**Two-armed humanoid robot for workbenches**

**Who needs it and why**
- Small-batch assembly shops whose benches were built for people. The robot takes over a bench for a job, then moves to the next.
- Volume: 20 a year.

**What it must do**
- Carry 5 kg in each hand at the finger tips, at full reach.
- Reach at least 800 mm from the shoulder.
- Pick from above with either hand on the bench's centre line, 450 mm in from the edge. Benches are 1,000 mm high.
- Hold a hand still while its elbow moves round an obstacle.
- Move a hand at 2 m/s at full reach.
- Trial task: hold a sleeve by its 42 mm bore and put an 18 mm shaft into its 19 mm cross hole, feeling the contact.
- Inspect parts held up to it, under white and under red light, and show people nearby what it is doing.
- Take other tools to ISO 9409-1-50-4-M6.

**Where it works**
- Floor space when set up: 1,300 mm wide, 1,400 mm deep. Anything under the bench stays below 250 mm.
- Height with lowered arms: 2,300 mm, wherever the head looks.
- Mass up to 350 kg. Two people move it by hand.
- It stands free, unbolted, and must not tip with both loaded arms stretched over the bench.
- One 230 V, 16 A socket; rated power 2,400 W.
- Indoors, 10 to 40 °C, with grinding dust in the air.

**Safety**
- Arms at rest within 0.5 s of a stop, from the robot's own buttons or the cell's guard switch.
- A power cut must not let an arm drop.
- After a stop, one person can free somebody who is trapped.

**Design reasoning**

**What five kilograms at arm's length costs**

The payload at full reach settles the arms, so I start there. I choose 355 mm from shoulder to elbow and 370 to the wrist. From the wrist's centre, the tool drive, flange, force sensor, gripper and jaws add 160, which makes 885 mm to the finger tips. The load alone puts 5 × 9.81 × 0.885 = 43 N m on the shoulder. For the arm beyond the shoulder I allow 14.7 kg, which adds about 56 N m. The shoulder must therefore hold about 100 N m. The elbow, and the upper arm's roll with the elbow bent square, need about 43. The wrist needs 9.

Six axes would fix the elbow as soon as the hand is placed. The brief wants the elbow free, so each arm has seven, alternately roll and bend, with the axes meeting at shoulder, elbow and wrist.

**Standing at a bench made for people**

The shoulders are 1,402 mm up. A hanging elbow then has its centre at 1,047, just above the bench top. At 1,200 it would hang at 845, and the forearm would run into the edge.

With the tool upright over the bench, the wrist is at 1,160 mm. Its 725 mm of reach gives 683 level, or 529 in from the edge on the centre line. That point lies 28° inward of straight ahead from the shoulder, at 450 mm in. The shoulder's bend goes 105° forward from its swivel axis. With square chest sides that ends 15° inward, and a bent elbow has to make up the rest; with both sides toed in by 15° it ends at 30°.

For the base I compare two layouts. Electrics stacked under the torso give a short base, but 200 kg of frame and cabinets then sits only 0.16 m behind the front feet and holds back about 310 N m. Both loaded arms, stretched forward, tip with about 150. I put the torso at the front and the cabinets beside and behind it. The frame's 70 kg now acts at 0.4 m and the cabinets' 130 kg at about 0.6, which gives about 1,000 N m. Two 100 × 40 beams carry castors and run under the bench, 205 mm high at most. Outriggers on the levelling spindles widen the stand from 726 to 997 mm.

Between deck and chest stands a 100 × 100 × 4 steel tube. Both arms bend it with about 214 N m; over 307 mm that moves the finger tips by 0.12 mm. A 60 mm tube would give 0.6.

**Joints with a hole through the middle**

Planetary gearheads with 3 arcmin of play would let the finger tips wander by 0.8 mm. I take strain-wave sets, each with a crossed-roller bearing.

| Axis | Needs, N m | Lasting / peak, N m |
|---|---|---|
| 1, 2 shoulder | 100 | 108 / 176 |
| 3 upper arm roll | 43 | 46 / 92 |
| 4 elbow | 43 | 49 / 92 |
| 5 forearm roll | 9 | 28 / 54 |
| 6 wrist bend | 9 | 21 / 54 |
| 7 tool roll | depends on the part | 5 / 11 |

At 160:1 the shoulder motor gives 100 / 160 / 0.7 = 0.9 N m of its 1.25. Its 4,000 rpm become 150°/s, or 2.3 m/s at the finger tips. The bearing of axis 1 sees about 125 N m of tilting moment and is good for 156.

In the first three roll joints a frameless motor sits behind the reducer, where its length lies in the chest or along the limb; the tool roll has a bought hollow motor and gearhead. The same arrangement with a housed servo in a shoulder bend would stand 47 + 166 = 213 mm out and block the cable. In all three bends the motor lies beside the reducer and drives it by a 1:1 toothed belt. The price is that the brake sits on the motor's side of the belt.

Six motors' worth of phase, brake and encoder wires won't pass the first joint. One trunk does: 48 V, 24 V and a CAN FD pair in a bundle of 6 mm, and 4 mm from the forearm on, from the drive of each axis to the next. It runs in a steel tube with an 8 mm bore that turns with the output and keeps it off the fast input shaft. At the belts a fixed guide clamps the trunk and leads it over the pulley.

**Hands and head**

The jaws grip shafts of 12 to 24 mm with their noses and bores of 36 to 48 with their steps, so the trial parts lie mid-stroke. Three jaws at 170 N, with a friction of 0.3, hold 153 N against a weight of 49. A six-axis sensor behind the gripper feels the joining.

The head pans and tilts on two hollow actuators. About 6 kg at 0.17 m takes 10 of their 11 N m. It carries a display, a 3D camera and two inspection cameras, one in a white and one in a red ring light.

**Making twenty a year**

A casting pattern for a link would serve at most 40 parts a year, and every bearing seat would still need boring. So I mill the links from solid 7075, with inside corners of 8.5 mm in the deep pockets so that a stout cutter reaches the floor. Chest plates and deck are milled 6061. Caps, housings and hubs are turned; the input shafts are C45, turned and ground. The frame is sawn, welded steel tube, and the cabinets are folded 1.5 mm steel. Chest cover, cable guides and board hoods are printed in PA12, and the visor is vacuum-formed acrylic. I buy reducers, bearings, motors, brakes, grippers, sensors, castors and switchgear.

**Building and opening it**

The frame comes first, then deck, spine and chest with the first joint of each arm. Cabinets follow, fitted out on the bench. Each arm grows outward from the shoulder, and the head goes on last. A pin through two holes sets each bend's zero. Motor plates slide 3 mm to tighten the belts. To open a roll joint, the bonded encoder ring on its cable tube has to be pulled off and bonded anew.

**Against the brief**

- Payload: to be tested. On estimated masses axes 1 to 6 hold it, but with only 7% to spare at the shoulder and in the upper arm's roll, so the arm must be weighed before release. The tool-roll gearhead's tilting limit must be confirmed for about 7 N m. A 5 kg part may sit at most 100 mm off the tool axis.
- Reach: met, 885 mm. Bench point: met, 529 mm in.
- Free elbow: met, seven axes.
- Hand speed: 2.3 m/s by gearing; to be tested under load. The controller caps each arm at 20 A, the left one together with the neck, and both arms with the neck at 34 A, so neither all axes nor both arms can work flat out together.
- Trial task: both grips fit; the joining is to be tested.
- Inspection and display: cameras, both lights and display are there for parts held up, but it isn't shown that the tilt drive can hold them. It has 1 of its 11 N m to spare, on an estimated mass, so the head has to go on the scales first. The head looks down by only 25°, so the 3D camera's axis meets the bench 1.9 m ahead. Loose parts close by are outside its view unless its lens is very wide.
- Tool face: missed for tools with a solid middle, as the plug of the tool's lead stands 1.5 mm out of the face. Tools with a socket or a hollow middle fit, whether they centre in the recess or on the rim. The rim is the standard's 63 mm across; a flange of 78 mm, which would cover the end of the wrist, is 15 mm too wide for a tool to centre on. To take every tool to the standard, the plug must be removable. It is pressed in, so how it is held instead, and where its lead goes without it, has to be worked out.
- Floor space: met, 1,085 × 1,186 mm. Under the bench: met, 205 mm.
- Height: met, 2,056 mm with the head raised.
- Mass: about 300 kg, an estimate to be weighed. At 3% rolling resistance it takes about 90 N to push.
- Tipping: met, more than six to one at rest. When both arms brake at once it is 1,000 / (150 + 2 × 52), nearly four to one.
- Supply: met, within 16 A and, by a cap, within 2,400 W. The supplies give 2 × 960 + 480 = 2,400 W. I buy them with an efficiency of at least 90%, at which the plug would draw 2,667 W at full output. So the controller also caps both 48 V rails together at 34 A, which makes (34 × 48 + 480) / 0.9 = 2,347 W. An arm that takes its 20 A leaves 14 A for the other, which costs speed when both arms hurry. The neck hangs on the left arm's supply, so its 2 × 60 / 48 = 2.5 A come out of that arm's share.
- Dust and heat: gaskets, filters and sealed entries protect the mains cabinets and the vision computer's box; to be tested. Plain slots, a gap beside the cover and an open cable hole would let dust into that box, so it has a filter fan, an outlet filter, a gasket and a sealed entry like the cabinets'. The drive boards in chest and arms aren't sealed off, so I have them lacquered, all but their contacts. Whether cabinets, box and drives stay cool enough in a room at 40 °C is still to be worked out, from their losses and the air flow.
- Stop: to be tested. Braking from 150°/s in 0.35 s takes 7 kg m² × 7.5 rad/s² = 52 N m, with gravity 152 of the 176. Buttons and guard switch share the circuit.
- Power cut: missed if a belt tears, and otherwise to be tested. Every arm axis has a brake, and axis 1 holds 1.5 × 160 = 240 N m; the holding torque of the brakes inside the bought servos must be confirmed. A torn belt would leave a bend without its brake, and the arm could drop. Each bend needs a brake and an encoder on its reducer's input shaft too, as the roll joints have. They make it 16 + 9 = 25 mm thicker, so the arms' clearances must be checked again, and their 0.3 kg or so at elbow and wrist each takes 3 of the 8 N m to spare at the shoulder and 1 of the 3 in the upper arm's roll.
- Freeing someone: missed with the mains out. A pendant releases one brake at a time with drive power off. It needs 24 V, so it is dead when the mains is out. A battery must back up the 24 V supply, its size still to be worked out, and a power cut must part the brakes from it at once, or it would hold them open. Only the pendant may join them again, and in a bend it must free both brakes together. The push it takes is to be tested.
- Ranges are limited by the controller alone; there are no hard stops to save a twisted trunk. That stays open: each arm axis needs one just beyond its range, and the roll joints, which turn a full 360°, need one that trails along.
- Volume: met; no process here needs more than 20 sets.

You won't find four of these changes in the model that follows: the brakes behind the belts, the battery, the hard stops and the removable plug. I hold back its release for the brakes and the battery, because people could be hurt without them. The hard stops and the removable plug must be in before delivery.

design.py (build123d, millimetres) builds the pieces and their assembly, and ends with product, the parts list, where each made piece names the folder of its shop programs. Its other words: bodies: what moves as one, the first standing still; joins: how the copies of a body hold; joints: a tree, each at 0 in the pose drawn; couples: gears, screws, belts and cables; cables: drawn only; order: each copy with the way it comes from, and how far; show: about six seconds of the product at work; yearly: how many are made in a year; spec: the ratings, loads, sizes and flows of such a product; drives: what moves each axis; tools: tool points with their payload. Part 1 of 6:

FILE: design.py
"""Two-armed workstation robot: seven axes an arm, a pan and tilt head, cabinets on a rolling chassis."""
import math
from collections import defaultdict, namedtuple
from contextlib import contextmanager

from build123d import *


# ---------------------------------------------------------------- threads and fits
PITCH = {2.5: 0.45, 3: 0.5, 4: 0.7, 5: 0.8, 6: 1, 8: 1.25, 10: 1.5, 16: 2}
CLEARANCE = {2.5: 2.9, 3: 3.4, 4: 4.5, 5: 5.5, 6: 6.6, 8: 9, 10: 11, 16: 17.5}
COUNTERBORE = {3: 6.5, 4: 7.5, 5: 9.5, 6: 11, 8: 14, 10: 18}
CAP_HEAD = {2.5: 4.5, 3: 5.5, 4: 7, 5: 8.5, 6: 10, 8: 13, 10: 16}
BUTTON_HEAD = {2.5: 4.7, 3: 5.7, 4: 7.6, 5: 9.5, 6: 10.5}
SUNK_HEAD = 2.24  # times the thread, ISO 10642
NUT, THIN_NUT, LOCK_NUT = {3: (5.5, 2.4), 6: (10, 5.2), 16: (24, 14.8)}, {16: (24, 8)}, {16: (19, 3)}  # across flats, height
HEX_HEAD = {5: (8, 3.5)}
CLINCH = {3: (4.2, 6.3, 1.5), 5: (6.4, 8.7, 2), 6: (8.7, 11, 4)}  # shank, body, height
INSERT = (7, 6, 12)  # heat-set M6: outside, thread, length
RIVET_HOLE, RIVET_HEAD, RIVET_LENGTH, RIVET_THREAD = 11, (16, 1.5), 19, 8  # blind rivet nut M8
LEAD_IN = 0.5
SLIP = 0.04  # comes off a spigot
PRESS = 0.02  # goes onto a pressed shaft
HUB_PRESS = 0.03  # goes onto a ground step that carries torque into a bought hub, H7/r6
DIAMOND_LAND = 0.2  # the width of a diamond pin's lands, as a share of its diameter
SEAT_PLAY = 0.02  # comes off a ring that stands in an H7 seat
REAMING = (0.2, 1.5)  # the drill before a reamer: so much smaller, so much deeper
BEARING_FIT = 0.01  # on ground seats: the grip of an outer ring, and the play of a ring that floats
ENCODER_BOND = 0.03  # comes off the ground seat of an encoder ring (bore H7), for retaining compound
BEARING_BOND = 0.02  # goes onto an aluminium seat, for retaining compound: warm, it would let a pressed ring go
SPACER_PLAY = 0.15
GLUE_GAP = 0.05
CORNER = 8.5  # inside corners of deep pockets
SMALL_CORNER = 4.5

# ---------------------------------------------------------------- cables
MAINS, SUPPLY, TRUNK, NECK_TRUNK, THIN_TRUNK, PATCH, SHOULDER_LEAD, LEAD, SIGNAL = 8, 6, 6, 5, 4, 5, 5, 3, 2  # diameters
CABLE_BEND = 3.05  # radius, in diameters
BEND_TRUNK = {25: TRUNK, 20: TRUNK, 17: THIN_TRUNK}  # through axes 2, 4 and 6

# ---------------------------------------------------------------- axes
TOE_IN = 15  # of each chest side
SHOULDER_AT = (181, 120, 1402)  # where axis 1 leaves the left chest side
SHOULDER_LENGTH, UPPER_ARM_LENGTH, FOREARM_LENGTH = 108, 355, 370
POSE = {"right": (-45.5, 49, 18.5, 92.5, 61, 11.5, -10), "left": (16.5, -64, -22.5, -79.5, -77.5, 103, -20)}
RANGE = ((-180, 180), (-105, 62), (-180, 180), (-125, 125), (-180, 180), (-115, 115), (-180, 180))  # left arm, from stretched
RATING = ((108, 176, 150), (108, 176, 150), (46, 92, 150), (49, 92, 150), (28, 54, 240), (21, 54, 240), (5, 11, 240))  # lasting and peak N m, top speed in deg/s
NECK_RATING, PAN_RANGE, TILT_RANGE = (11, 28, 120), (-60, 60), (-10, 25)
GRIP_RATING, SCROLL_LEAD = (2.2, 3, 400), 0.05  # at the scroll, for 170 N a jaw; mm of jaw travel a degree
PAYLOAD = 5

# ---------------------------------------------------------------- strain-wave joints; heights count from the output face toward the input
Gear = namedtuple("Gear", "ratio torque od width cup pitch_d pcd count m screw boss bore flex_pcd flex_count flex_m web ring inner out_pcd out_m clear cap dowel moment")
GEAR = {  # cup sets of the catalogue sizes, each with its bolted output bearing and the tilting moment that this bears for good
    25: Gear(160, 108, 85, 10, 22.5, 63.5, 75, 12, 4, 45, 40, 20, 30, 8, 6, 14.5, 85, 62, 48, 6, 66, 89, (5, 16), 156),
    20: Gear(160, 49, 70, 7.5, 20, 50.8, 62, 12, 3, 40, 32, 16, 24, 8, 5, 12, 70, 50, 38, 5, 53, 72, (4, 12), 91),
    17: Gear(100, 39, 60, 6.5, 18.5, 43.2, 54, 12, 3, 40, 27, 11, 19, 6, 5, 12, 62, 42, 32, 4, 46, 60, (3, 10), 64),
}
STACK = {size: g.web + g.cup + g.width for size, g in GEAR.items()}  # up to the back of the circular spline
OUT_COUNT = 6
PILOT_DEPTH = 1.5  # recess of a link over the bearing's inner ring, and of that ring over the flexspline's boss
MOUNTING_DISTANCE = {size: g.cup + PILOT_DEPTH for size, g in GEAR.items()}  # from the flexspline's boss to the circular spline, as the cup sets CSG-2A ask
RING_SETBACK = 2.5  # outer ring behind the output face
GEAR_WALL, CAP_THICK = 3, 6
FLEX_BOSS, FLEX_WALL, FLEX_SCREW = 4, 0.6, 12
TUBE_D, TUBE_BORE = 10, 8
TUBE_PILOT, TUBE_HEAD_LENGTH, TUBE_STOP, TUBE_EDGE = 10.9, 8, 10.1, 0.2  # bore in the output ring, its depth, the bore beyond it; chamfers
TUBE_HEAD, TUBE_SEAT_D, TUBE_SHANK = TUBE_PILOT + PRESS, TUBE_D - BEARING_FIT, TUBE_D - SLIP  # pressed; g6 under the small bearing; relieved
SHAFT_D, SHAFT_BORE, BELL_D, BELL_LENGTH = 15, 11, 23, 7
WAVE_SEAT, WAVE_SETBACK = SHAFT_D + HUB_PRESS, 0.5  # on the input shaft, under the generator's cam alone; that cam, from the back of the spline
INPUT_BEARING, TUBE_BEARING = (15, 24, 5), (10, 19, 5)  # 6802 and 6800 with lip seals
INPUT_SEAT, TUBE_SEAT = INPUT_BEARING[1] + BEARING_BOND, TUBE_BEARING[1] - BEARING_FIT
RING_SHOULDER, LIP_BORE = 17.5, 21.5  # bear on one ring of a 6802 only
WAVE_WASHER, BEARING_SHIM = (23.6, 19.6, 0.3, 0.9, 1.7), (24, 17, 0.2)  # outside, bore, sheet, fitted and free height; DIN 988; behind the rear bearing of a rotor
SHAFT_SEAL, SEAL_AT = (17, 23, 3), 0.2  # keeps the grease from belt, motor and brake; from the back of the spline
PORT_COVER, PORT_PITCH, PORT_D, PORT_ANGLE = (27, 10, 1.5), 17, 3.5, -27
PORT_AT = {25: 31, 20: 27.5, 17: 24}  # the grease way, from the output face
RING_HOLES, SMALL_THREAD = (14, 33), 5  # angles of the two threads beside a port; depth of such threads
MASTER = {25: (54, 180, 4), 20: (43.5, 180, 4), 17: (34.5, 60, 3)}  # radius, angle and size of the holes that a pin finds in line at the zero of a bend
MASTER_DEPTH = 6

Frameless = namedtuple("Frameless", "od stack gap_d bore torque can screw_pcd brake")
FRAMELESS = {70: Frameless(70, 18, 51, 40, 1.25, 85, 78, 1.5), 50: Frameless(50, 14, 35, 26, 0.42, 60, 55, 0.8)}
MOTOR_OF = {25: 70, 20: 50, 17: 50}
STATOR_AT, END_TURNS, STATOR_RIM, AIR_GAP = 15, 4, 1.5, 0.6  # from the back of the spline
REAR_ROOM, SHIELD_THICK, BRAKE_THICK, ENCODER_THICK = 10, 6, 16, 9
BRAKE_PILOT, READER_PILOT = 28, 40  # the end shield centres the brake, and the brake the encoder's reader
BRAKE_BORE, BRAKE_HUB_AT = 14, 0.5  # of the brake's hub; its shoulder, from the brake's flange
BRAKE_SEAT = BRAKE_BORE + HUB_PRESS  # on the input shaft
ROTOR_RING, ROTOR_RING_AT, OUTPUT_RING = (30, 13, 4), 1.5, (22, 9, 2.5)  # encoder rings: outside, bore, width; from the reader's flange
SHAFT_TIP, TUBE_TIP = ROTOR_RING[1] - ENCODER_BOND, OUTPUT_RING[1] - ENCODER_BOND  # their seats
LEAD_HOLE, LEAD_BUSH = {70: 7.5, 50: 5.5}, {70: (7.7, 5.2, 4), 50: (5.7, 3.4, 4)}  # rubber: outside, bore, length
CAN_LENGTH = {od: STATOR_AT + m.stack + REAR_ROOM for od, m in FRAMELESS.items()}
MOTOR_LENGTH = {od: length + SHIELD_THICK + BRAKE_THICK + ENCODER_THICK for od, length in CAN_LENGTH.items()}

BELT_PITCH, PULLEY_TEETH, PULLEY_FLANGE, PULLEY_HUB, MOTOR_SHAFT = 3, 30, 32, 24, 8  # HTD 3M
SHAFT_FLAT = 0.5  # for a pulley's set screws
SET_SCREWS = {SHAFT_D: (5, (0, 90)), MOTOR_SHAFT: (8, (0,))}  # by the pulley's bore: length, angles
PULLEY_BOND = 0.03  # goes onto a pulley's bore, for retaining compound
PULLEY_R = PULLEY_TEETH * BELT_PITCH / (2 * math.pi)
PULLEY_AT = GEAR_WALL + CAP_THICK + 0.5  # from the back of the spline
HUB_LENGTH = {15: 6, 9: 6, 6: 5}  # by the belt's width
HUB_OUTSIDE = (6,)  # these belts run close to the link, which leaves the board its room
PULLEY_LENGTH = {width: hub + width + 3 for width, hub in HUB_LENGTH.items()}
SHAFT_SHORT, TUBE_PROUD = {25: 5, 20: 5, 17: 0}, 0.5  # a bend's input shaft ends so far inside its pulley
GUIDE_RISE, GUIDE_GAP, GUIDE_PLAY = {25: 12, 20: 11.5, 17: 8.5}, 0.7, 0.3  # the trunk's crest over the pulley; the cable guide's gap to what turns, and to the trunk
GUIDE_ANGLE, GUIDE_EYE, GUIDE_WALL = 158, 11.4, (24, 8)  # toward the drive's socket; outside of the eye; radius of the wall, and how far it runs on beside the belt
GUIDE_CIRCLE, GUIDE_SCREWS, GUIDE_DOWELS = 20.5, (-75, 75), (-100, 100)  # radius and angles of the holes in that wall
GUIDE_SCREW, GUIDE_THREAD, GUIDE_DOWEL = {25: 35, 20: 30, 17: 25}, 4.5, (3, 10)  # length of the screws; how far each goes into the input cap; the dowels stand half in it
Bend = namedtuple("Bend", "out top centres belt plate cover_r cover_wall cover_top motor motor_length pilot motor_pcd motor_m torque board_at")
BEND = {  # axes 2, 4 and 6; heights count from the middle of the arm; motor faces: NEMA 24, and the 40 servo face
    25: Bend(56, 118, 120, 15, 12, 30, 2.5, 167, 60, 166, 38.1, 66.7, 4, 1.27, 73),
    20: Bend(46, 99, 120, 9, 8, 30, 2.5, 133, 42, 182, 30, 46, 3, 0.5, 79),
    17: Bend(29, 75, 177, 6, 8, 27, 2, 106, 40, 128, 30, 46, 3, 0.32, 70),
}
COVER_RIM = {25: 113, 20: 99, 17: 79}
COVER_SEAM, COVER_STEP = (0.8, 1.2), 46  # the rebate round the lid: width, depth
EAR_AT, EAR_OUT, EAR_R, EAR_THICK = {25: 85, 20: 62}, 36, 5, 4
BOARD_SIZE, BOARD_WAIST, BOARD_HOLES = (66, 48, 1.6), (36, 40), ((-18, 0), (18, 0))  # cables rise beside its waist
COVER_POSTS, COVER_BOSS = ((BOARD_HOLES[1][0] - BEND[17].board_at, 0), (-124, 7), (-124, -7)), (8, 2.4)  # the first post stands on the board, under a boss, for the plug's room
Socket = namedtuple("Socket", "end y z width pegs")
SOCKETS = {  # Micro-Fit 3.0 with 10 and with 6 contacts, JST SH with 8
    "bus in": Socket(-1, 13.5, 5, 18.7, (-3.84, 3.86)), "signal": Socket(-1, -2.75, 3, 10, ()), "motor": Socket(-1, -16, 5, 12.7, (0,)),
    "bus left": Socket(1, 13.5, 5, 18.7, (-3.84, 3.86)), "bus right": Socket(1, -13.5, 5, 18.7, (-3.84, 3.86)),
}
LINK_CAPACITORS, LINK_CAN = [(x, 14.8) for x in (-9.5, 1.1, 11.7)], 8  # on the board, 10.5 high; their diameter
SOCKET_PEG, SOCKET_DEPTH = (28.4, 3), 10  # from the board's middle, diameter
BOARD_POST = {25: 22, 20: 18, 17: 15}
CARRIER_SETBACK, CARRIER_BAR, CARRIER_SEAT = 12, (10, 8), 5  # the elbow's board lies so far behind its threads in the upper arm; width and height of the bar; where its screws bear
HEAT_BLOCK, HEAT_BOSS, GAP_PAD = (44, 20), (6, 0.8), (26, 18, 1)  # under the boards of axes 1 and 2
CLINCH_POST = 5
HOOD_ASIDE = {"shoulder": 0, "elbow": 4}  # the link capacitors pass beside the motor
HOOD_HEIGHT, HOOD_WALL, HOOD_PLAY, HOOD_BOSS = 12, 1.5, 0.3, 7  # over the boards in the cages
SERVICE_SOCKET, LEAD_BOX = -40, -22  # from a motor's flange
SLIDE = 3  # travel of a motor plate, to tighten its belt; it is drawn clamped, and is no joint

# ---------------------------------------------------------------- links: x along the limb, z toward the belt cover
SHOULDER_RING, SHOULDER_UNDER, SHOULDER_TOP, SHOULDER_HALF, SHOULDER_TAPER = 62, 71, 106, 70, -45
SHOULDER_BOSS, LEG_THICK, LEG_KNEE, LEG_FOOT, LEG_BORE = (96, 60), 29, 5, (35, -45), 24
SHOULDER_HOLES, RIM_HOLES = ((-61, -31), (-38, -56)), (108, 12, 2.5)
BELT_ANGLE = 117
SHOULDER_PLATE = ((-98, 12), (-61, 12), (-54, 25), (12, 59, 6), (0, 101, 6), (-22, 112, 10), (-22, 143), (-98, 143))
SHOULDER_PLATE_SCREWS = ((-72, 24), (-87, 58))
RISER_AT, LEAD_RISER, CABLE_HOLE, CABLE_GRIP = (-53, 52), (-19, 88), 9, (9.4, 6)  # cable holes and the rubber bush in them

Cage = namedtuple("Cage", "gear_in gear_out face flange taper half top roof bottom rear heel nose nose_r side_windows top_window floor_screws flag board_at side_holes")
CAGE = {
    "shoulder": Cage(25, 20, 179, 66, 100, 50, 57.5, 41, -47, -36, 10, 164, 41,
                     (((-20, 26, 6.5), (8, 26, 6.5), (36, -28, 6.5), (11, -28, 6.5)), ((20, 26, 10.5), (130, 28, 10.5), (130, -30, 10.5), (56, -30, 10.5))),
                     (74, 132, 29, 26), (25, 112), (62, 39), 70, ((16, -37), (108, -37))),
    "elbow": Cage(20, 17, 144, 55, 75, 43, 43, 31, -43, -29, 26, 128, 36,
                  (((-9, 19, 4.5), (38, 19, 6.5), (50, -24, 6.5), (25, -24, 6.5)), ((48, 20, 8.5), (108, 22, 10.5), (108, -22, 10.5), (64, -24, 10.5))),
                  (62, 99, 26, 12), (38, 86), (50, 32), 52, ((37, -30), (83, -30))),
}
CAGE_WALL, CAGE_FLOOR, CAGE_RIM_HOLES = 6, 2, (100, 130, 160, 200, 230, 260)
FLAG_SIZE, FLAG_PITCH = (18, 8, 12), 10
POINTER, POINTER_SCREWS = (101, 141.5, 10, 3), (109, 117)  # on the nose of an elbow cage: from, to, width, thickness

Beam = namedtuple("Beam", "gear_in gear root half wall under ring_bottom brow bottom arch notch web recess plate_m")
BEAM = {
    "upper arm": Beam(20, 20, CAGE["shoulder"].face - UPPER_ARM_LENGTH - PILOT_DEPTH, 49, 7, 66, 49, 70, -40, ((-152, -40), (-116, 38, 60), (-77, 66, 60)), (-146, -91), -54, 76, 4),
    "forearm": Beam(17, 17, CAGE["elbow"].face - FOREARM_LENGTH - PILOT_DEPTH, 38, 6, 46, 32, 46, -28, ((-185, -28), (-116, 26, 60), (-56, 46, 60)), (-202, -149), -43, 63, 3),
}
ROOT_THICK, WEB_THICK, RING_SEAM = 14, 6, (0.5, 12)  # the rebate round the foot of a ring: width, height
FOREARM_WINDOW, WEB_HOLES, WEB_HOLE = (-163, 30, 62, 26, 12), {"upper arm": (-78,), "forearm": (-135, -85, -60)}, 13
BEAM_RIM_HOLES = {"upper arm": (3, (-118, -97, 97, 118)), "forearm": (2.5, (-90, -45, 0, 45, 90))}  # thread, angles

WRIST_R, WRIST_UNDER, WRIST_FOOT, WRIST_BORE, WRIST_CHANNEL = 37, 21, (29, 43.5), 34, (9, 4.5)
WRIST_HOLES = (-137, -99, 99, 137)
WRIST_MOTOR, GEARHEAD_LENGTH, WRIST_MOTOR_TAIL, MOTOR_CAP, WRIST_PCD = 40, 43, -100, (36, 8), 46
GEARHEAD_OUT, GEARHEAD_OUT_PCD, TOOL_BORE = 32, 23, 8.5
TERMINAL_ROOM, TERMINAL_SOCKET, CAP_THREAD = (32, 10), (12.2, 4, 8, 4), (5, 1.5)  # under the wrist motor's cap: thread, depth; radius and sizes of the tool's socket; length, pitch
TOOL_PLUG, TOOL_COLLAR, TOOL_PEG = (9, 4.5, 1), (16, 2.5), (6.3, 30, 2)  # 24 V and bus, plugged as the parts go on: nose, length, key flat; collar; radius, angle and size of its peg
PLUG_PRESS = 0.09  # of the plastic tool plug in its flange
WRIST_TUBE, WRIST_TUBE_END, WRIST_SHAFT = (7, 6), -80, (10, 8, 78)  # the tube turns with the tool, and keeps its lead from the rotor
FLANGE_AT, FLANGE_D, FLANGE_THICK = 44, 63, 10  # the rim is turned to h8, for tools that centre on it
ISO_PCD, ISO_RECESS, ISO_RECESS_DEPTH, ISO_DOWEL = 50, 31.5, 6, 6  # ISO 9409-1-50-4-M6
SENSOR_D, SENSOR_THICK, SENSOR_SPIGOT, GRIPPER_PCD = 66, 8, 3, 28
SENSOR_RING, SENSOR_HUB, SENSOR_PIN = 7, (35, 9), (3, 3)  # the gripper stands on the hub alone, clear of the fixed ring
GRIPPER_D, GRIPPER_LENGTH, GRIPPER_COLLAR = 62, 49, (68, 11)
JAW_WIDTH, JAW_NOSE, JAW_STEP, JAW_HEEL, JAW_LOW, JAW_HIGH, JAW_STROKE = 16, 9, 21, 33, 26, 49, 6
JAW_FACE = FLANGE_AT + FLANGE_THICK + SENSOR_THICK + GRIPPER_LENGTH + 0.5
JAW_SCREWS, JAW_SCREW_SEAT, SCROLL, BASE_JAW = (15.5, 28), 14, (18, 5), 10
JAW_KEY, JAW_KEY_PLAY, JAW_KEY_AT, JAW_PAD = (5, 2), 0.1, 22, (6, 22, 1)  # crossed keys on the base jaw; rubber pads
PEG_D, PEG_LENGTH, PEG_HOLE, PEG_FLAT = 18, 96, 19, (9, 1, -150)  # the flat at its tip: length, depth, angle
WORK_D, WORK_LENGTH, WORK_FLANGE, WORK_HOLE_AT = 48, 78, (58, 9), 45
WORK_BOLT_PITCH = 46

# ---------------------------------------------------------------- torso
CHEST_FRONT, CHEST_REAR, CHEST_TOP, CHEST_BOTTOM, CHEST_BEVEL, CHEST_THICK = -133, 140, 134, -125, 38, 30  # about axis 1
CHEST_PLATE, CHEST_MIDDLE, CHEST_SHELL, CHEST_WEB, CHEST_BOSS = 25, 51, 4, 12, 110
CHEST_ROW = tuple(range(-82, 119, 40))
CHEST_ROW_Z, CHEST_COLUMN_Y, CHEST_COLUMN = (-111, 121), -118, (-76, -36, -16, 4, 44, 84)
CHEST_SECTION = ((38, 134), (0, 96), (0, -95), (8, -95), (8, -105), (3, -105), (20, -125), (38, -125))  # behind the front, height
CHEST_ROOM = ((39, 129), (4, 94), (4, -91), (12, -91), (12, -109), (22, -121), (39, -121))
CHEST_PANEL = 2  # the middle of the front stands out so far
CHEST_BACK, CHEST_BACK_X, CHEST_BOARD_AT = 2, 150, (62, 150)
HATCH, HATCH_OPENING = (124, 188, 262, 5), (100, 202, 248)
CLAMP_SIZE, CLAMP_TOP, CLAMP_HOLE, CLAMP_SCREWS, CLAMP_SLIT = (38, 64, 182), 137, (44, 95), (-20, 54), 4.5
PINCH_AT, PINCH_SUNK, PINCH_THREAD = 127, 7, 15  # the screw across the clamp's slit: height, depth of its head behind the rear face, length of its thread
DECK_TOP, DECK_THICK, DECK_REAR, DECK_BEVEL, DECK_SCREWS = 946, 35, 305, 10, (20, 150, 280)
SPINE_Y, SPINE_TUBE, SPINE_FLANGE, SPINE_PITCH, SPINE_BORE = 128, (100, 4), (150, 12), 124, 60
WAIST_Y, WAIST_HALF, WAIST_FOLD, WAIST_SHEET, WAIST_FLANGE = 20, (95, 120), 80, 2, 24
WAIST_SIDE = ((166, 0), (166, 100, 120), (258, 245, 80), (258, 326))  # back from the fold, height
WAIST_SCREW_X, WAIST_STRIP = 55, ((64, 8), (64, 135, 60), (51, 175, 60), (51, 328))
CONDUIT_AT, CONDUIT_D, CONDUIT_WALL, CONDUIT_BOW, CONDUIT_SEAT, CONDUIT_PLAY = (112, 232), 48, 3, 26, 15, 0.4

# ---------------------------------------------------------------- neck and head
NECK_Y, NECK_POST, NECK_WALL, NECK_LID, NECK_SCREWS = 123, (76, 124, 102), 7, 8, (24, 54)
NECK_DRIVE, NECK_DRIVE_PCD, NECK_OUT, NECK_OUT_PCD, NECK_BORE, NECK_REACH = (58, 40), 49, 36, 26, 12, {"pan": 22, "tilt": 12}
TURNTABLE, TURNTABLE_Z, NECK_BUFFER = (34, -52, 78, 18), 1650, (-29, 71)
CHEEK_THICK, CHEEK_SCREWS, CHEEK_PINS, CHEEK_DOWEL = 8, (-10, 41), (-38, 16), (5, 16)
TILT_PILOT, PIVOT_BOND = (16, 3), 0.3  # spigot of the tilt drive; goes onto the seat of the far bearing, which is bonded where the pin puts it
TILT_AT, TILT_R, HEAD_TILT = (115, 1745), 32, 20
CHEEK = ((-52, 1650), (63, 1650), (63, 1663), (76, 1663), (76, 1677), (57, 1683), (22, 1755), (-39, 1751))
PIVOT_BEARING, PIVOT_PIN = (8, 16, 5), 20  # 688
FACE_AT, FACE_HALF, FACE_HEIGHT, FACE_THICK, HEAD_SIDE = (-57, 1611), 94, 343, 3, 10
VISOR_CROWN, VISOR_RADII, VISOR_WALL, VISOR_CORNER, VISOR_EDGE, VISOR_DRAFT = 54, (205, 640), 2, 9, 5, 3  # before the face plate; across and upright
VISOR_GAP = 0.3  # its trimmed rim stands clear of the face plate
VISOR_TABS, VISOR_TAB, VISOR_SCREW_AT, VISOR_HOLE = (100, 243), (10, 11), 6, 6  # on the face plate: heights; width and length; the screw along a tab, and the hole round its bush, with room for the acrylic to grow
VISOR_BUSH, VISOR_BUSH_NOSE, VISOR_FLANGE = (5, 3.2), 4.7, (10, 1, 0.3)  # shank and bore; the end that stands on the tab; the flange: across, thick, chamfer
VISOR_WASHER, VISOR_SQUEEZE = 2, 0.4  # silicone: free thickness, and what the flange takes off it
VISOR_SHANK = VISOR_WALL + VISOR_WASHER - VISOR_SQUEEZE
CROWN_CENTRE, CROWN_R, CROWN_SHEET, CROWN_SPAN = (79, 34), 321, 2, (42, 104)
CROWN_SLOT, CROWN_SCREWS = (54, 8), (91, 60)
CROWN_ROWS = ((95, (-58, 0, 58)), (86.5, (-29, 29)), (78, (-58, 0, 58)), (69.5, (-29, 29)))
CHIN, NAPE_ANGLE = 25, 51  # the rear edge rises from the chin at this angle
HEAD_WINDOW, HEAD_WINDOW_R = ((20, 26), (20, 316), (199, 294), (67, 98)), 291
DISPLAY, DISPLAY_WINDOW, DISPLAY_SCREWS = (166, 5, 264, 12), (142, 25, 233), (78.5, 12, 257)
FOREHEAD_WINDOW, FOREHEAD_CAMERA, FOREHEAD_SCREW_X, FACE_SCREWS = (144, 287, 325), (164, 283, 329, 50), 77.5, (60, 300)
FOREHEAD_LENS, LIGHT_STUB = (28, 0.5), (7, 8)
POD_Y, POD_Z, POD_OUT, POD_ROOT, POD_TIP, POD_SHEET, POD_SCREWS = 28, 185, 208, 73, 45, 3, (10, 48)
POD_TAIL = ((45, 0), (38, 62, 60), (21, 103, 6))
EYE_X, EYE_HOLE, EYE_SCREW_PITCH, CAMERA_SCREW_PITCH = {"white": 160, "red": 174}, 32, 64, 42
RING_LIGHT = {"white": (88, 66, 36, 28), "red": (120, 106, 26, 12)}  # housing, diffuser, bore, thickness
CAMERA, LENS, CAMERA_POST = (50, 36, 58), (29, 30), {"white": 15, "red": 25}  # C-mount; its standoffs keep the lens behind the bore of the ring light
BRIDGE, BRIDGE_DEPTH, HEAD_ARM_THICK = (40, 12), 10, 12
NAPE_DEPTH, NAPE_TAPER, NAPE_WINDOW = 70, 10, ((16, 232), (60, 232), (60, 358), (30, 358))  # behind the rear edge; each wall leans in; across a wall and up that edge
NAPE_LOW, NAPE_FOOT, NAPE_SCREW_AT, NAPE_NOTCH = 216, 14, 8, (60, 34)  # up the rear edge; length of the feet, and the screw along them; the cables' way through the floor
CHIN_PANEL = (8, 140)
PANE_THICK, PANE_LAP = 3, 4
PANE_GAP = 1.5  # round a head pane, filled with silicone, so that the acrylic can grow
HUB, HUB_BASE, VESA = (60, 26), (95, 3), 75  # switch behind the display, on its VESA 75 holes
PANE_HOLE, LIGHT_LEAD_HOLE = (58, 10), 5  # cable holes

# ---------------------------------------------------------------- chassis and cabinets
TUBE_WALL, TUBE_CORNER = 4, 6
RUNNER, RUNNER_X, RUNNER_Y, RUNNER_Z = (100, 40), 363, (-179, 922), 165
CROSS, CROSS_HALF, CROSS_Y = (100, 60), 410, (53, 693)
POST, POST_X, POST_Y, RAIL_TOP = 50, 216, (28, 714), DECK_TOP - DECK_THICK
RAIL_HOLES, POST_HOLES = (144, 165, 701, 721), ((14, 690), (14, 190), (7, 802), (7, 275))
FOOT_PLATE, FOOT_PITCH, FOOT_PAD, FOOT_BALL = (90, 96, 15), 45, (60, 22), 8
OUTRIGGER, OUTRIGGER_Z, OUTRIGGER_ANGLE, SPINDLE_TOP = (160, 40, 40), 22, (-32, 21), (212, 130)
HEEL, HEEL_BORE = 36, 16.5
CASTOR_Y, CASTOR_PLATE, CASTOR_PITCH, CASTOR_HEIGHT, CASTOR_TRAIL, WHEEL = (-120, 864), (85, 100, 4), (60, 77), 160, 38, (125, 36)
THREAD_GUARD = 66
PANEL_THICK, PANEL_BOTTOM, PANEL_STUDS = 3, 108, (225, 830)
SHEET, BEND_R, CORNER_GAP = 1.5, 1.5, 0.2
CABINET = {"side": 600, "rear": 760}
DOOR_SWING = 100
CABINET_DEPTH, CABINET_RETURN, DOOR_LIP, DOOR_GAP = 210, 36, 18, 3
RIM_IN, RIM_HEIGHT = 17, 15.3  # a rim stands round the opening, inside the door's lip: from top and bottom, over the body
SIDE_CABINET_AT, REAR_CABINET_Y = (172, 371, 532), 748
CABINET_BOLTS, REAR_BOLTS = (-250, 250), (30, 124)
PLUG_HOLES, PLUG_DEPTH, PLUG_D, CORNER_PLUG, CORNER_PLUG_D = (164, 224), 107, 14, 358, 22
VENT, VENT_CUT, VENT_THICK, VENT_SLATS, FAN_DEPTH = 148, 124, 9, 12, 58
DOOR_VENTS, REAR_VENT = ((127, -208), (-143, 199)), (-235, 100)
STOP_AT, STOP_HOLE, STOP_DISC = (0, 200), 22.3, 80
LOCK_IN, LOCK_Y, LOCK_HOLE, HINGE_IN, HINGE_UNDER, HINGE_Y = 50, 201, 20, 8, 7, 220
HINGE_PIN, TONGUE_REACH, TONGUE_RAMP = 12, 26, (6, 2.5)
LIFT_STOP_AT = (100, 10.5)  # a screw in the lower lip keeps a shut door on its pins: in from the hinged edge, behind the face
MOUNTING_PLATE, MOUNTING_GAP, MOUNTING_STUDS, STUD_HOLE = (500, 420, 2.5), 12, (200, 180), 7
DIN_RAIL, DIN_ROWS, DIN_SCREWS = (460, 35, 7.5), (100, -100), 220  # EN 60715
EARTH_AT, EARTH_STUD, EARTH_COLLAR = (-250, 260), 16, (14, 2)
DOOR_EARTH, FRAME_EARTH_X = (74, 120), -90  # in from the hinged edge, height; under the rear cross rail
GASKET = (8, 6)  # free size; the rim squeezes it by 30 per cent
GROMMET_D, GROMMET_Y, GROMMET_X = 32, 250, (-139, 139)
GROMMETS = {"side": GROMMET_X, "rear": (*GROMMET_X, 0)}
GROMMET_PCD, GROMMET_WAYS = 16, {8: (90,), 6: (210, 270), 5: (30,), 4: (330,), 3: (150,)}  # cable: angles, seen from inside
BOX, BOX_Y, BOX_Z, BOX_SHEET = (600, 424, 410), 426, 992, 2
BOX_HOOD, BOX_LEG, BOX_LEG_Y, BOX_REAR_FEET = (512, 354, 80), 40, 550, (200, 800)
COMPUTER, COMPUTER_SCREWS, COMPUTER_EAR = (300, 260, 130), (161, 100), (22, 3)
BOX_FRAME, BOX_COVER_SCREWS, BOX_ENTRY = (5, 20), (-250, 0, 250), 40  # thickness and width of the frame behind the cover
BOX_GASKET, BOX_VENTS = 2, ((-200, 110), (200, 300))  # foam 3 thick, as fitted; filter fan and outlet in the cover, over the box's floor

# ================================================================ features
CUT, KEEP = Mode.SUBTRACT, Mode.INTERSECT
UP, DOWN = (Align.CENTER, Align.CENTER, Align.MIN), (Align.CENTER, Align.CENTER, Align.MAX)
ORIGIN = ((0, 0),)


def on_x(x, way=1):
    """The plane at x with the coordinates (y, z); turned round, (-y, z)."""
    return Plane((x, 0, 0), (0, way, 0), (way, 0, 0))


def on_y(y, way=-1):
    """The plane at y with the coordinates (x, z); turned round, (-x, z)."""
    return Plane((0, y, 0), (-way, 0, 0), (0, way, 0))


def on_z(z, way=1):
    """The plane at z with the coordinates (x, y); turned round, (x, -y)."""
    return Plane((0, 0, z), (1, 0, 0), (0, 0, way))


def polar(r, angle):
    return r * math.cos(math.radians(angle)), r * math.sin(math.radians(angle))


def circle_of(pcd, count, start=0):
    return [polar(pcd / 2, start + 360 * k / count) for k in range(count)]


def corners_of(x, y):
    return [(-x, -y), (x, -y), (x, y), (-x, y)]


def both_sides(half):
    """A symmetric outline from its half at +u."""
    return [*half, *[(-u, *rest) for u, *rest in half[::-1]]]


def rounded(u0, u1, v0, v1, r=0):
    return [(u0, v0, r), (u1, v0, r), (u1, v1, r), (u0, v1, r)]


def tangent(r, point):
    """Where the line from a point above the u axis touches the circle r, on the side away from that axis."""
    turn = math.degrees(math.acos(r / math.hypot(*point)))
    return polar(r, math.degrees(math.atan2(point[1], point[0])) + math.copysign(turn, point[0]))


def outline(plane, corners):
    """A polygon; a corner (u, v, r) is rounded."""
    with BuildSketch(plane) as sketch:
        Polygon(*[tuple(c[:2]) for c in corners], align=None)
        for u, v, r in [c for c in corners if len(c) == 3 and c[2]]:
            fillet(sketch.vertices().sort_by_distance((u, v, 0))[0], r)
    return sketch.sketch


def prism(plane, corners, depth, mode=Mode.ADD):
    extrude(outline(plane, corners), abs(depth), dir=plane.z_dir * math.copysign(1, depth), mode=mode)


def block(x, y, z, r=0, mode=Mode.ADD):
    prism(on_z(z[0]), rounded(*x, *y, r), z[1] - z[0], mode)


def disc(plane, d, height, points=ORIGIN, mode=Mode.ADD):
    with Locations(*[plane.location * Pos(*p) for p in points]):
        Cylinder(d / 2, abs(height), align=UP if height > 0 else DOWN, mode=mode)


def slot(plane, length, width, depth, points=ORIGIN, angle=0, mode=CUT):
    with BuildSketch(plane) as sketch:
        with Locations(*points):
            SlotOverall(length, width, rotation=angle)
    extrude(sketch.sketch, abs(depth), dir=plane.z_dir * math.copysign(1, depth), mode=mode)


def turned(profile, plane=Plane.XY, mode=Mode.ADD):
    """Revolves (diameter, height) points about the plane's normal."""
    section = Plane(plane.origin, plane.x_dir, -plane.y_dir)
    revolve(outline(section, [(d / 2, *rest) for d, *rest in profile]), Axis(plane.origin, plane.z_dir), mode=mode)


def bored(plane, steps, mode=CUT):
    """A stepped bore of (diameter, depth) into the plane, with a lead-in."""
    profile, above = [(0, 0), (steps[0][0] + 2 * LEAD_IN, 0)], LEAD_IN
    for d, depth in steps:
        profile += [(d, -above), (d, -depth)]
        above = depth
    turned([*profile, (0, -above)], plane, mode)


def holes(plane, points, d, depth):
    disc(plane, d, -depth, points, CUT)


def tapped(plane, points, m, depth):
    """Blind threads; the tap drill runs three pitches deeper."""
    holes(plane, points, m, depth)
    holes(plane, points, round(m - PITCH[m], 2), depth + 3 * PITCH[m])


def reamed(plane, points, d, depth):
    """Blind holes H7."""
    holes(plane, points, d, depth)
    holes(plane, points, round(d - REAMING[0], 1), depth + REAMING[1])


def dowel_holes(plane, points, d, depth):
    """Blind holes H7 with a lead-in."""
    for p in points:
        bored(Plane(plane.location * Pos(*p)), [(d, depth), (round(d - REAMING[0], 1), depth + REAMING[1])])


def counterbored(plane, points, m, sunk, depth):
    holes(plane, points, CLEARANCE[m], depth)
    holes(plane, points, COUNTERBORE[m], sunk)


def countersunk(plane, points, m, depth):
    holes(plane, points, CLEARANCE[m], depth)
    with Locations(*[plane.location * Pos(*p) for p in points]):
        Cone(CLEARANCE[m] / 2, SUNK_HEAD * m / 2, (SUNK_HEAD * m - CLEARANCE[m]) / 2, align=DOWN, mode=CUT)


def bend_axis(plane, a, b, angle, t, r):
    start, along = plane.from_local_coords(a), (plane.from_local_coords(b) - plane.from_local_coords(a)).normalized()
    return Axis(start + plane.z_dir * (t + r), -along) if angle > 0 else Axis(start - plane.z_dir * r, along)


def beyond(plane, a, b, angle, t, r):
    """The plane of the flat beyond a bend: its origin in the middle of the bend's end, v away from it."""
    start, end = plane.from_local_coords(a), plane.from_local_coords(b)
    axis = bend_axis(plane, a, b, angle, t, r)
    turn = Pos(axis.position) * Location((0, 0, 0), axis.direction, abs(angle)) * Pos(-axis.position)
    return Plane(turn * Plane((start + end) / 2, start - end, plane.z_dir).location)


def fold(plane, a, b, angle, t=SHEET, r=BEND_R):
    """Bends a sheet that lies on the plane, left of the edge a to b, up or down."""
    start, end, rise = plane.from_local_coords(a), plane.from_local_coords(b), plane.z_dir * t
    revolve(Face(Wire.make_polygon([start, end, end + rise, start + rise])), bend_axis(plane, a, b, angle, t, r), abs(angle))
    return beyond(plane, a, b, angle, t, r)


def flange(plane, a, b, angle, length, t=SHEET, r=BEND_R, wider=0):
    flat = fold(plane, a, b, angle, t, r)
    half = math.dist(a, b) / 2 + wider
    prism(flat, rounded(-half, half, 0, length), t)
    return flat


def pan(plane, width, height, depth, angle=90, returns=0):
    """A tray with four walls whose corners are welded; the walls at +-u may turn in again, and then out into a rim."""
    edge = SHEET + BEND_R
    u, v = width / 2 - edge, height / 2 - edge
    prism(plane, corners_of(u, v), SHEET)
    for way in (1, -1):
        flange(plane, (way * u, way * v), (-way * u, way * v), angle, depth - edge, wider=BEND_R - CORNER_GAP)
        length = depth - edge * (2 if returns else 1)
        wall = flange(plane, (way * u, -way * v), (way * u, way * v), angle, length, wider=edge - CORNER_GAP)
        if returns:
            ledge, half = flange(wall, (v, length), (-v, length), angle, returns - 2 * edge, wider=BEND_R - CORNER_GAP), height / 2 - RIM_IN
            flange(ledge, (half, returns - 2 * edge), (-half, returns - 2 * edge), -angle, RIM_HEIGHT - BEND_R)


def box_tube(plane, width, height, length, wall=TUBE_WALL):
    prism(plane, rounded(-width / 2, width / 2, -height / 2, height / 2, TUBE_CORNER), length)
    prism(plane, rounded(wall - width / 2, width / 2 - wall, wall - height / 2, height / 2 - wall, TUBE_CORNER - wall), length, CUT)


def hexagon(plane, flats, height, mode=Mode.ADD):
    prism(plane, circle_of(flats / math.cos(math.radians(30)), 6), height, mode)


def out_holes(size):
    return circle_of(GEAR[size].out_pcd, OUT_COUNT, 180 / OUT_COUNT)


def out_dowel(size):
    """Between two screws, on the x axis of an output face."""
    return GEAR[size].out_pcd / 2


def master_hole(size):
    return [polar(*MASTER[size][:2])], MASTER[size][2]


def rim_threads(r, z, angles):
    for angle in angles:
        tapped(Plane(Rot(0, 0, angle) * on_x(r).location), [(0, z)], 3, SMALL_THREAD)


def gear_holes(size):
    return circle_of(GEAR[size].pcd, GEAR[size].count, 180 / GEAR[size].count)


def gear_seat(plane, size, mouth):
    """Seats of bearing, spacer and spline, and the wall behind them. The plane is the output face and looks away from the gear."""
    g, back = GEAR[size], STACK[size]
    steps = [(g.ring, g.web + g.cup + 1), (g.od, back)] if g.ring > g.od else [(g.od, back)]
    bored(plane.offset(-mouth), [(d, depth - mouth) for d, depth in [*steps, (g.clear, back + GEAR_WALL)]])
    holes(plane.offset(-back), gear_holes(size), CLEARANCE[g.m], GEAR_WALL)


def grease_port(r, size):
    face, depth = port_face(r, size, PORT_ANGLE), r - GEAR[size].od / 2
    slot(face, PORT_COVER[0] + 1, PORT_COVER[1] + 1, r)
    tapped(face, [(-PORT_PITCH / 2, 0), (PORT_PITCH / 2, 0)], 2.5, 6)
    holes(face, ORIGIN, PORT_D, depth)
    rim_threads(r, port_height(size), RING_HOLES)


def port_face(r, size, angle):
    """The flat, sunk into a ring of radius r, that carries the port's cover."""
    out = math.floor(math.sqrt(r ** 2 - (PORT_COVER[0] / 2 + 1) ** 2) - LEAD_IN)
    return Plane(Rot(0, 0, angle) * on_x(out).location * Pos(0, port_height(size), 0))


def port_height(size):
    return BEND[size].out + PORT_AT[size]


# ================================================================ standard parts
def make_screw(standard, m, length):
    with BuildPart() as screw:
        shank = [(0, -length), (0.8 * m, -length), (m, 0.1 * m - length)]
        if standard == "ISO4762":
            turned([*shank, (m, 0), (CAP_HEAD[m], 0), (CAP_HEAD[m], m), (0, m)])
            hexagon(on_z(m), 0.8 * m, -0.55 * m, CUT)
        elif standard == "ISO7380":
            turned([*shank, (m, 0), (BUTTON_HEAD[m], 0), (BUTTON_HEAD[m], 0.15 * m), (m, 0.55 * m), (0, 0.55 * m)])
            hexagon(on_z(0.55 * m), 0.62 * m, -0.35 * m, CUT)
        elif standard == "ISO4017":
            turned([*shank, (m, 0), (0, 0)])
            hexagon(Plane.XY, *HEX_HEAD[m])
        elif standard == "ISO10642":
            turned([*shank, (m, (1 - SUNK_HEAD) * m / 2), (SUNK_HEAD * m, 0), (0, 0)])
            hexagon(on_z(0), 0.62 * m, -0.4 * m, CUT)
        else:
            turned([*shank, (m, 0), (0, 0)])
            hexagon(on_z(0), 0.5 * m, -0.4 * m, CUT)
    return screw.part


def make_nut(m, sizes=NUT):
    with BuildPart() as nut:
        hexagon(Plane.XY, *sizes[m])
        disc(Plane.XY, m, sizes[m][1], mode=CUT)
    return nut.part


def make_rivet_nut():
    (head, rise), neck = RIVET_HEAD, RIVET_THREAD - RIVET_LENGTH
    with BuildPart() as nut:  # without the collar that folds up behind the wall as it is set
        turned([(9, rise), (head, rise), (head, 0), (RIVET_HOLE, 0), (RIVET_HOLE, -RIVET_LENGTH), (8, -RIVET_LENGTH), (8, neck), (9, neck)])
    return nut.part


def make_sleeve(d, bore, length):
    with BuildPart() as sleeve:
        turned(rounded(bore, d, 0, length))
    return sleeve.part


def make_pin(d, length):
    with BuildPart() as pin:
        disc(Plane.XY, d, length)
    return pin.part


def make_diamond_pin(d, length):
    """Its lower half is pressed in. The head slips in and bears only along y; along x, toward the pilot or dowel that it goes with, its hole may lie 0.1 off."""
    land, head = DIAMOND_LAND * d / 2, d - SLIP
    rim = math.sqrt((head / 2) ** 2 - land ** 2)
    with BuildPart() as pin:
        disc(Plane.XY, d, length / 2)
        disc(on_z(length / 2), head, length / 2)
        for way in (1, -1):
            prism(on_z(length / 2), [(way * x, y) for x, y in ((land, rim), (head / 2 - land, 0), (land, -rim), (d, -rim), (d, rim))], length / 2, CUT)
    return pin.part


def make_shaft_seal():
    bore, d, width = SHAFT_SEAL
    with BuildPart() as seal:  # its lip looks into the gear
        turned([(d + 0.1, 0), (d + 0.1, width), (bore + 1.5, width), (bore - 0.2, 0.9), (bore - 0.2, 0.5), (bore + 1.2, 0.3), (bore + 2.6, width - 1), (d - 1.8, width - 1), (d - 1.8, 0)])
    return seal.part


def make_insert():
    d, m, length = INSERT
    with BuildPart() as insert:
        turned(rounded(m, d, -length, 0))
    return insert.part


def make_bearing_ring(sizes, outer):
    bore, d, width = sizes
    split, middle, ball = bore + (d - bore) * 0.32 + 0.04 * outer, width / 2, (d - bore) / 8
    with BuildPart() as ring:  # the balls are drawn as a ridge on the inner ring
        turned([(d if outer else bore, 0), (split, 0), (split, middle - ball), (split + 2 * ball, middle), (split, middle + ball), (split, width), (d if outer else bore, width)])
    return ring.part


def make_plain_ring(sizes, outer):
    bore, d, width = sizes
    split = bore + (d - bore) * 0.32
    return make_sleeve(d, split + 0.2, width) if outer else make_sleeve(split, bore, width)


def make_wave_washer():
    """Three waves, at its fitted height."""
    d, bore, sheet, height, _ = WAVE_WASHER
    rise = (height - sheet) / 2
    rims = [Edge.make_spline([(*polar(across / 2, angle), rise + polar(rise, 3 * angle)[0]) for angle in range(0, 360, 10)], periodic=True) for across in (bore, d)]
    with BuildPart() as washer:
        extrude(Face.make_surface_from_curves(*rims), sheet, dir=(0, 0, 1))
    return washer.part


def make_post(length):
    """Hexagon standoff M3, male and female."""
    with BuildPart() as post:
        hexagon(Plane.XY, 5.5, length)
        disc(Plane.XY, 3, -5)
        holes(on_z(length), ORIGIN, 3, min(length - 1, 8))
    return post.part


# ================================================================ strain-wave joint
def make_outer_ring(size):
    g = GEAR[size]
    middle, race, d = (RING_SETBACK + g.web) / 2, g.inner + 0.5, g.ring - SEAT_PLAY
    with BuildPart() as ring:
        turned([(race, RING_SETBACK), (d, RING_SETBACK), (d, g.web - LEAD_IN), (d - 2 * LEAD_IN, g.web), (race, g.web), (race, middle + 2), (race + 4, middle), (race, middle - 2)])
        holes(on_z(g.web), gear_holes(size), CLEARANCE[g.m], g.web)
        disc(Plane.XY, CAP_HEAD[g.m] + 0.3, gear_screw_seat(size), gear_holes(size), CUT)
    return ring.part


def gear_screw_seat(size):
    return STACK[size] + GEAR_WALL + CAP_THICK - 0.5 - GEAR[size].screw


def make_inner_ring(size):
    g = GEAR[size]
    middle, (dowel, length) = (RING_SETBACK + g.web) / 2, g.dowel
    with BuildPart() as ring:  # the crossed rollers are drawn as a ridge, and the lip seals not at all
        turned([(0, 0), (g.inner - SEAT_PLAY, 0), (g.inner - SEAT_PLAY, middle - 2), (g.inner + 4, middle), (g.inner, middle + 2), (g.inner, g.web), (0, g.web)])
        bored(on_z(0, -1), [(TUBE_PILOT, TUBE_HEAD_LENGTH), (TUBE_STOP, g.web)])  # the cable tube stops on its step
        holes(on_z(g.web), ORIGIN, g.boss, PILOT_DEPTH)  # centres the flexspline
        holes(on_z(g.web), out_holes(size), g.out_m, g.web)
        holes(on_z(g.web), circle_of(g.flex_pcd, g.flex_count), g.flex_m, g.web - 2)
        holes(on_z(0, -1), [(out_dowel(size), 0)], dowel - PRESS, length / 2)
    return ring.part

def flex_face(size):
    """Where the screws bear on the flexspline's boss."""
    return GEAR[size].web - PILOT_DEPTH + FLEX_BOSS


def make_flexspline(size):
    g = GEAR[size]
    d, inside, floor = g.pitch_d - 0.4, g.pitch_d - 0.4 - 2 * FLEX_WALL, g.web + 0.5
    boss, foot, face = g.boss - SEAT_PLAY, g.web - PILOT_DEPTH, flex_face(size)
    with BuildPart() as cup:
        turned([(g.bore, foot), (boss - 0.6, foot), (boss, foot + 0.3), (boss, floor), (d, floor, 2), (d, STACK[size] - 0.5), (inside, STACK[size] - 0.5),
                (inside, floor + FLEX_WALL, 1.4), (boss, floor + FLEX_WALL), (boss, face), (g.bore, face)])
        holes(on_z(face), circle_of(g.flex_pcd, g.flex_count), CLEARANCE[g.flex_m], FLEX_BOSS)
    return cup.part


def make_circular_spline(size):
    g = GEAR[size]
    d, front, back = g.od - SEAT_PLAY, g.web + g.cup, STACK[size]
    with BuildPart() as ring:
        turned([(g.pitch_d, front), (d, front), (d, back - LEAD_IN), (d - 2 * LEAD_IN, back), (g.pitch_d, back)])
        holes(on_z(STACK[size]), gear_holes(size), CLEARANCE[g.m], g.width)
    return ring.part


def make_wave_generator(size):
    g = GEAR[size]
    low, high, d, hub = g.web + g.cup, STACK[size] - WAVE_SETBACK, g.pitch_d - 2, STACK[size] + GEAR_WALL + 1
    with BuildPart() as plug:
        turned([(SHAFT_D, low), (d, low), (d, high), (SHAFT_SEAL[0], high), (SHAFT_SEAL[0], hub - 0.3), (SHAFT_SEAL[0] - 0.6, hub), (SHAFT_D, hub)])
        turned(rounded(0.78 * d, 0.92 * d, high - 2, high), mode=CUT)  # between the races of the thin bearing
    return plug.part


def make_gear_spacer(size):
    g = GEAR[size]
    d, way = g.ring - SPACER_PLAY, PORT_AT[size] - g.web
    with BuildPart() as spacer:
        turned([(g.clear, 0), (d - 2 * LEAD_IN, 0), (d, LEAD_IN), (d, g.cup - LEAD_IN), (d - 2 * LEAD_IN, g.cup), (g.clear, g.cup)])
        holes(on_z(g.cup), gear_holes(size), CLEARANCE[g.m], g.cup)
        turned(rounded(d - 1.5, d, way - 1.5, way + 1.5), mode=CUT)  # grease way
        holes(on_x(d / 2), [(0, way)], PORT_D, d - g.clear)
    return spacer.part


def cap_profile(size):
    """Seats of bearing and seal, and the spigot, that an input cap and a motor housing share; heights from the back of the spline."""
    spigot, seat, d, (_, seal, width) = GEAR[size].clear - SLIP, GEAR_WALL + 1, INPUT_SEAT, SHAFT_SEAL
    return [(d + 2 * LEAD_IN, GEAR_WALL + CAP_THICK), (d, GEAR_WALL + CAP_THICK - LEAD_IN), (d, seat), (LIP_BORE, seat),
            (LIP_BORE, SEAL_AT + width), (seal, SEAL_AT + width), (seal, SEAL_AT + LEAD_IN), (seal + 2 * LEAD_IN, SEAL_AT),
            (spigot - 2 * LEAD_IN, SEAL_AT), (spigot, SEAL_AT + LEAD_IN), (spigot, GEAR_WALL)]


def make_input_cap(size):
    g, top = GEAR[size], GEAR_WALL + CAP_THICK
    with BuildPart() as cap:
        turned([*cap_profile(size), (g.cap, GEAR_WALL), (g.cap, top - LEAD_IN), (g.cap - 2 * LEAD_IN, top)])
        holes(on_z(top), gear_holes(size), g.m, CAP_THICK)
        for turn in (BELT_ANGLE - 180, 180 - BELT_ANGLE) if size == 25 else (0,):  # the shoulder's cap fits either arm
            tapped(on_z(top), guide_holes(GUIDE_SCREWS, turn), 3, GUIDE_THREAD + 1)
            dowel_holes(on_z(top), guide_holes(GUIDE_DOWELS, turn), GUIDE_DOWEL[0] - PRESS, GUIDE_DOWEL[1] / 2)
    return cap.part


def make_motor_housing(size):
    g, motor = GEAR[size], FRAMELESS[MOTOR_OF[size]]
    end, seat, room = CAN_LENGTH[motor.od], motor.od + GLUE_GAP, motor.od - 2 * STATOR_RIM
    collar = [(g.od, STATOR_AT), (motor.can, STATOR_AT)] if g.od > motor.can else []
    with BuildPart() as housing:
        turned([*cap_profile(size), (g.od - 2 * LEAD_IN, GEAR_WALL), (g.od, GEAR_WALL + LEAD_IN), *collar, (motor.can, end), (seat + 2 * LEAD_IN, end), (seat, end - LEAD_IN),
                (seat, STATOR_AT), (room, STATOR_AT), (room, GEAR_WALL + CAP_THICK)])
        tapped(on_z(GEAR_WALL, -1), gear_holes(size), g.m, CAP_THICK + 1)
        tapped(on_z(end), circle_of(motor.screw_pcd, 3), 3, 6)
        holes(lead_hole(motor), ORIGIN, LEAD_HOLE[motor.od], motor.can - motor.od)
    return housing.part


def lead_hole(motor):
    way = Vector(*polar(1, 135))
    return Plane(way * motor.can / 2 + Vector(0, 0, STATOR_AT + motor.stack + END_TURNS), (0, 0, 1), way)


def make_end_shield(od):
    """The rear bearing slides in its seat, against a wave washer."""
    motor, d, floor = FRAMELESS[od], INPUT_SEAT, INPUT_BEARING[2] - 2 + WAVE_WASHER[3] + BEARING_SHIM[2]
    spigot = od + GLUE_GAP - SLIP
    with BuildPart() as shield:
        turned([(d + 2 * LEAD_IN, -2), (spigot - 2 * LEAD_IN, -2), (spigot, LEAD_IN - 2), (spigot, 0), (motor.can, 0), (motor.can, SHIELD_THICK), *pilot(BRAKE_PILOT, SHIELD_THICK, LIP_BORE),
                (LIP_BORE, floor), (d, floor), (d, LEAD_IN - 2)])
        holes(on_z(SHIELD_THICK), circle_of(motor.screw_pcd, 3), CLEARANCE[3], SHIELD_THICK + 2)
    return shield.part


def pilot(d, face, bore):
    """The outline of a spigot on that face, for a seat d."""
    top = face + PILOT_DEPTH
    return [(d - SEAT_PLAY, face), (d - SEAT_PLAY, top - LEAD_IN), (d - SEAT_PLAY - 2 * LEAD_IN, top), (bore, top)]


def make_rotor_hub(od):
    motor, start, end = FRAMELESS[od], GEAR_WALL + CAP_THICK, CAN_LENGTH[od] - 2
    seat, top, bore = motor.bore - GLUE_GAP, STATOR_AT + motor.stack, SHAFT_D + GLUE_GAP
    with BuildPart() as hub:
        turned([(bore, start), (RING_SHOULDER, start), (RING_SHOULDER, STATOR_AT - 3), (seat + 3, STATOR_AT - 3), (seat + 3, STATOR_AT), (seat, STATOR_AT), (seat, top - LEAD_IN),
                (seat - 2 * LEAD_IN, top), (RING_SHOULDER, top), (RING_SHOULDER, end), (bore, end)])
    return hub.part


def pulley_top(size):
    """From the output face."""
    return STACK[size] + PULLEY_AT + PULLEY_LENGTH[BEND[size].belt]


def brake_face(size):
    """From the output face."""
    return STACK[size] + CAN_LENGTH[MOTOR_OF[size]] + SHIELD_THICK


def shaft_end(size, belt):
    """Rear end of an input shaft, from the output face."""
    return pulley_top(size) - SHAFT_SHORT[size] if belt else STACK[size] + MOTOR_LENGTH[MOTOR_OF[size]] - 3


def shaft_seats(size, belt):
    """The ground steps of an input shaft, as (diameter, from, to): wave generator, brake hub and encoder ring each slide up to their own, and stop on a shoulder."""
    steps = [] if belt else [brake_face(size) + BRAKE_HUB_AT, brake_face(size) + BRAKE_THICK + ROTOR_RING_AT]
    heights = [GEAR[size].web + GEAR[size].cup, STACK[size] - WAVE_SETBACK, *steps, shaft_end(size, belt)]
    return list(zip((WAVE_SEAT, SHAFT_D, BRAKE_SEAT, SHAFT_TIP), heights, heights[1:]))


def stepped(seats, edge):
    """The outline of such steps, each with a lead-in at its far end."""
    return [corner for d, low, high in seats for corner in ((d, low), (d, high - edge), (d - 2 * edge, high))]


def make_input_shaft(size, belt):
    (_, shoulder, neck), *shank = shaft_seats(size, belt)
    mouth, end, seat = shoulder - BELL_LENGTH, shaft_end(size, belt), TUBE_SEAT
    with BuildPart() as shaft:
        turned([(seat + 2 * LEAD_IN, mouth), (BELL_D, mouth), (BELL_D, shoulder), (WAVE_SEAT, shoulder), (WAVE_SEAT, neck), *stepped(shank, LEAD_IN if belt else TUBE_EDGE), (SHAFT_BORE, end),
                (SHAFT_BORE, mouth + TUBE_BEARING[2] + 0.5), (seat - 3, mouth + TUBE_BEARING[2] + 0.5), (seat - 3, mouth + TUBE_BEARING[2]), (seat, mouth + TUBE_BEARING[2]), (seat, mouth + LEAD_IN)])
        for angle in SET_SCREWS[SHAFT_D][1] if belt else ():
            prism(flat_face(size, angle), corners_of(SHAFT_D / 2, flat_length(size) / 2), SHAFT_FLAT, CUT)
    return shaft.part


def flat_length(size):
    return HUB_LENGTH[BEND[size].belt] - 1


def flat_face(size, angle):
    """The flat of a bend's input shaft on which a set screw bears."""
    return Plane(Rot(0, 0, angle) * on_x(SHAFT_D / 2 - SHAFT_FLAT).location * Pos(0, STACK[size] + PULLEY_AT + hub_height(BEND[size].belt), 0))


def tube_length(size, belt):
    return shaft_end(size, belt) + (TUBE_PROUD if belt else 3)


def tube_seats(size, belt):
    """The ground steps of a cable tube, as (diameter, from, to)."""
    length = tube_length(size, belt)
    heights = [0, TUBE_HEAD_LENGTH, GEAR[size].web + GEAR[size].cup, *([] if belt else [length - OUTPUT_RING[2]]), length]
    return list(zip((TUBE_HEAD, TUBE_SEAT_D, TUBE_SHANK, TUBE_TIP), heights, heights[1:]))


def make_cable_tube(size, belt):
    """Its head is pressed into the output ring; the small bearing floats on its seat, which the thinner shank leads to, so that the joint opens again."""
    seats, length, edge = tube_seats(size, belt), tube_length(size, belt), TUBE_EDGE
    with BuildPart() as tube:
        turned([(TUBE_BORE + 2 * LEAD_IN, 0), *[(d, z) for d, *ends in seats[:2] for z in ends], *stepped(seats[2:], edge / 2),
                (TUBE_BORE + 2 * edge, length), (TUBE_BORE, length - edge), (TUBE_BORE, LEAD_IN)])
    return tube.part


def guide_holes(angles, turn=0):
    return [polar(GUIDE_CIRCLE, angle + turn) for angle in angles]


def trunk_crest(size):
    """Where the trunk lies level over a bend's pulley, from the output face."""
    return pulley_top(size) + GUIDE_RISE[size]


def guide_eye(size):
    """The outer mouth of the eye that clamps the trunk."""
    return Plane(Rot(0, 0, GUIDE_ANGLE) * on_x(CABLE_BEND * BEND_TRUNK[size] + CABLE_GRIP[1]).location * Pos(0, trunk_crest(size), 0))


def guide_seat(size):
    """Where the screws of a cable guide bear."""
    return STACK[size] + GEAR_WALL + CAP_THICK + GUIDE_SCREW[size] - GUIDE_THREAD
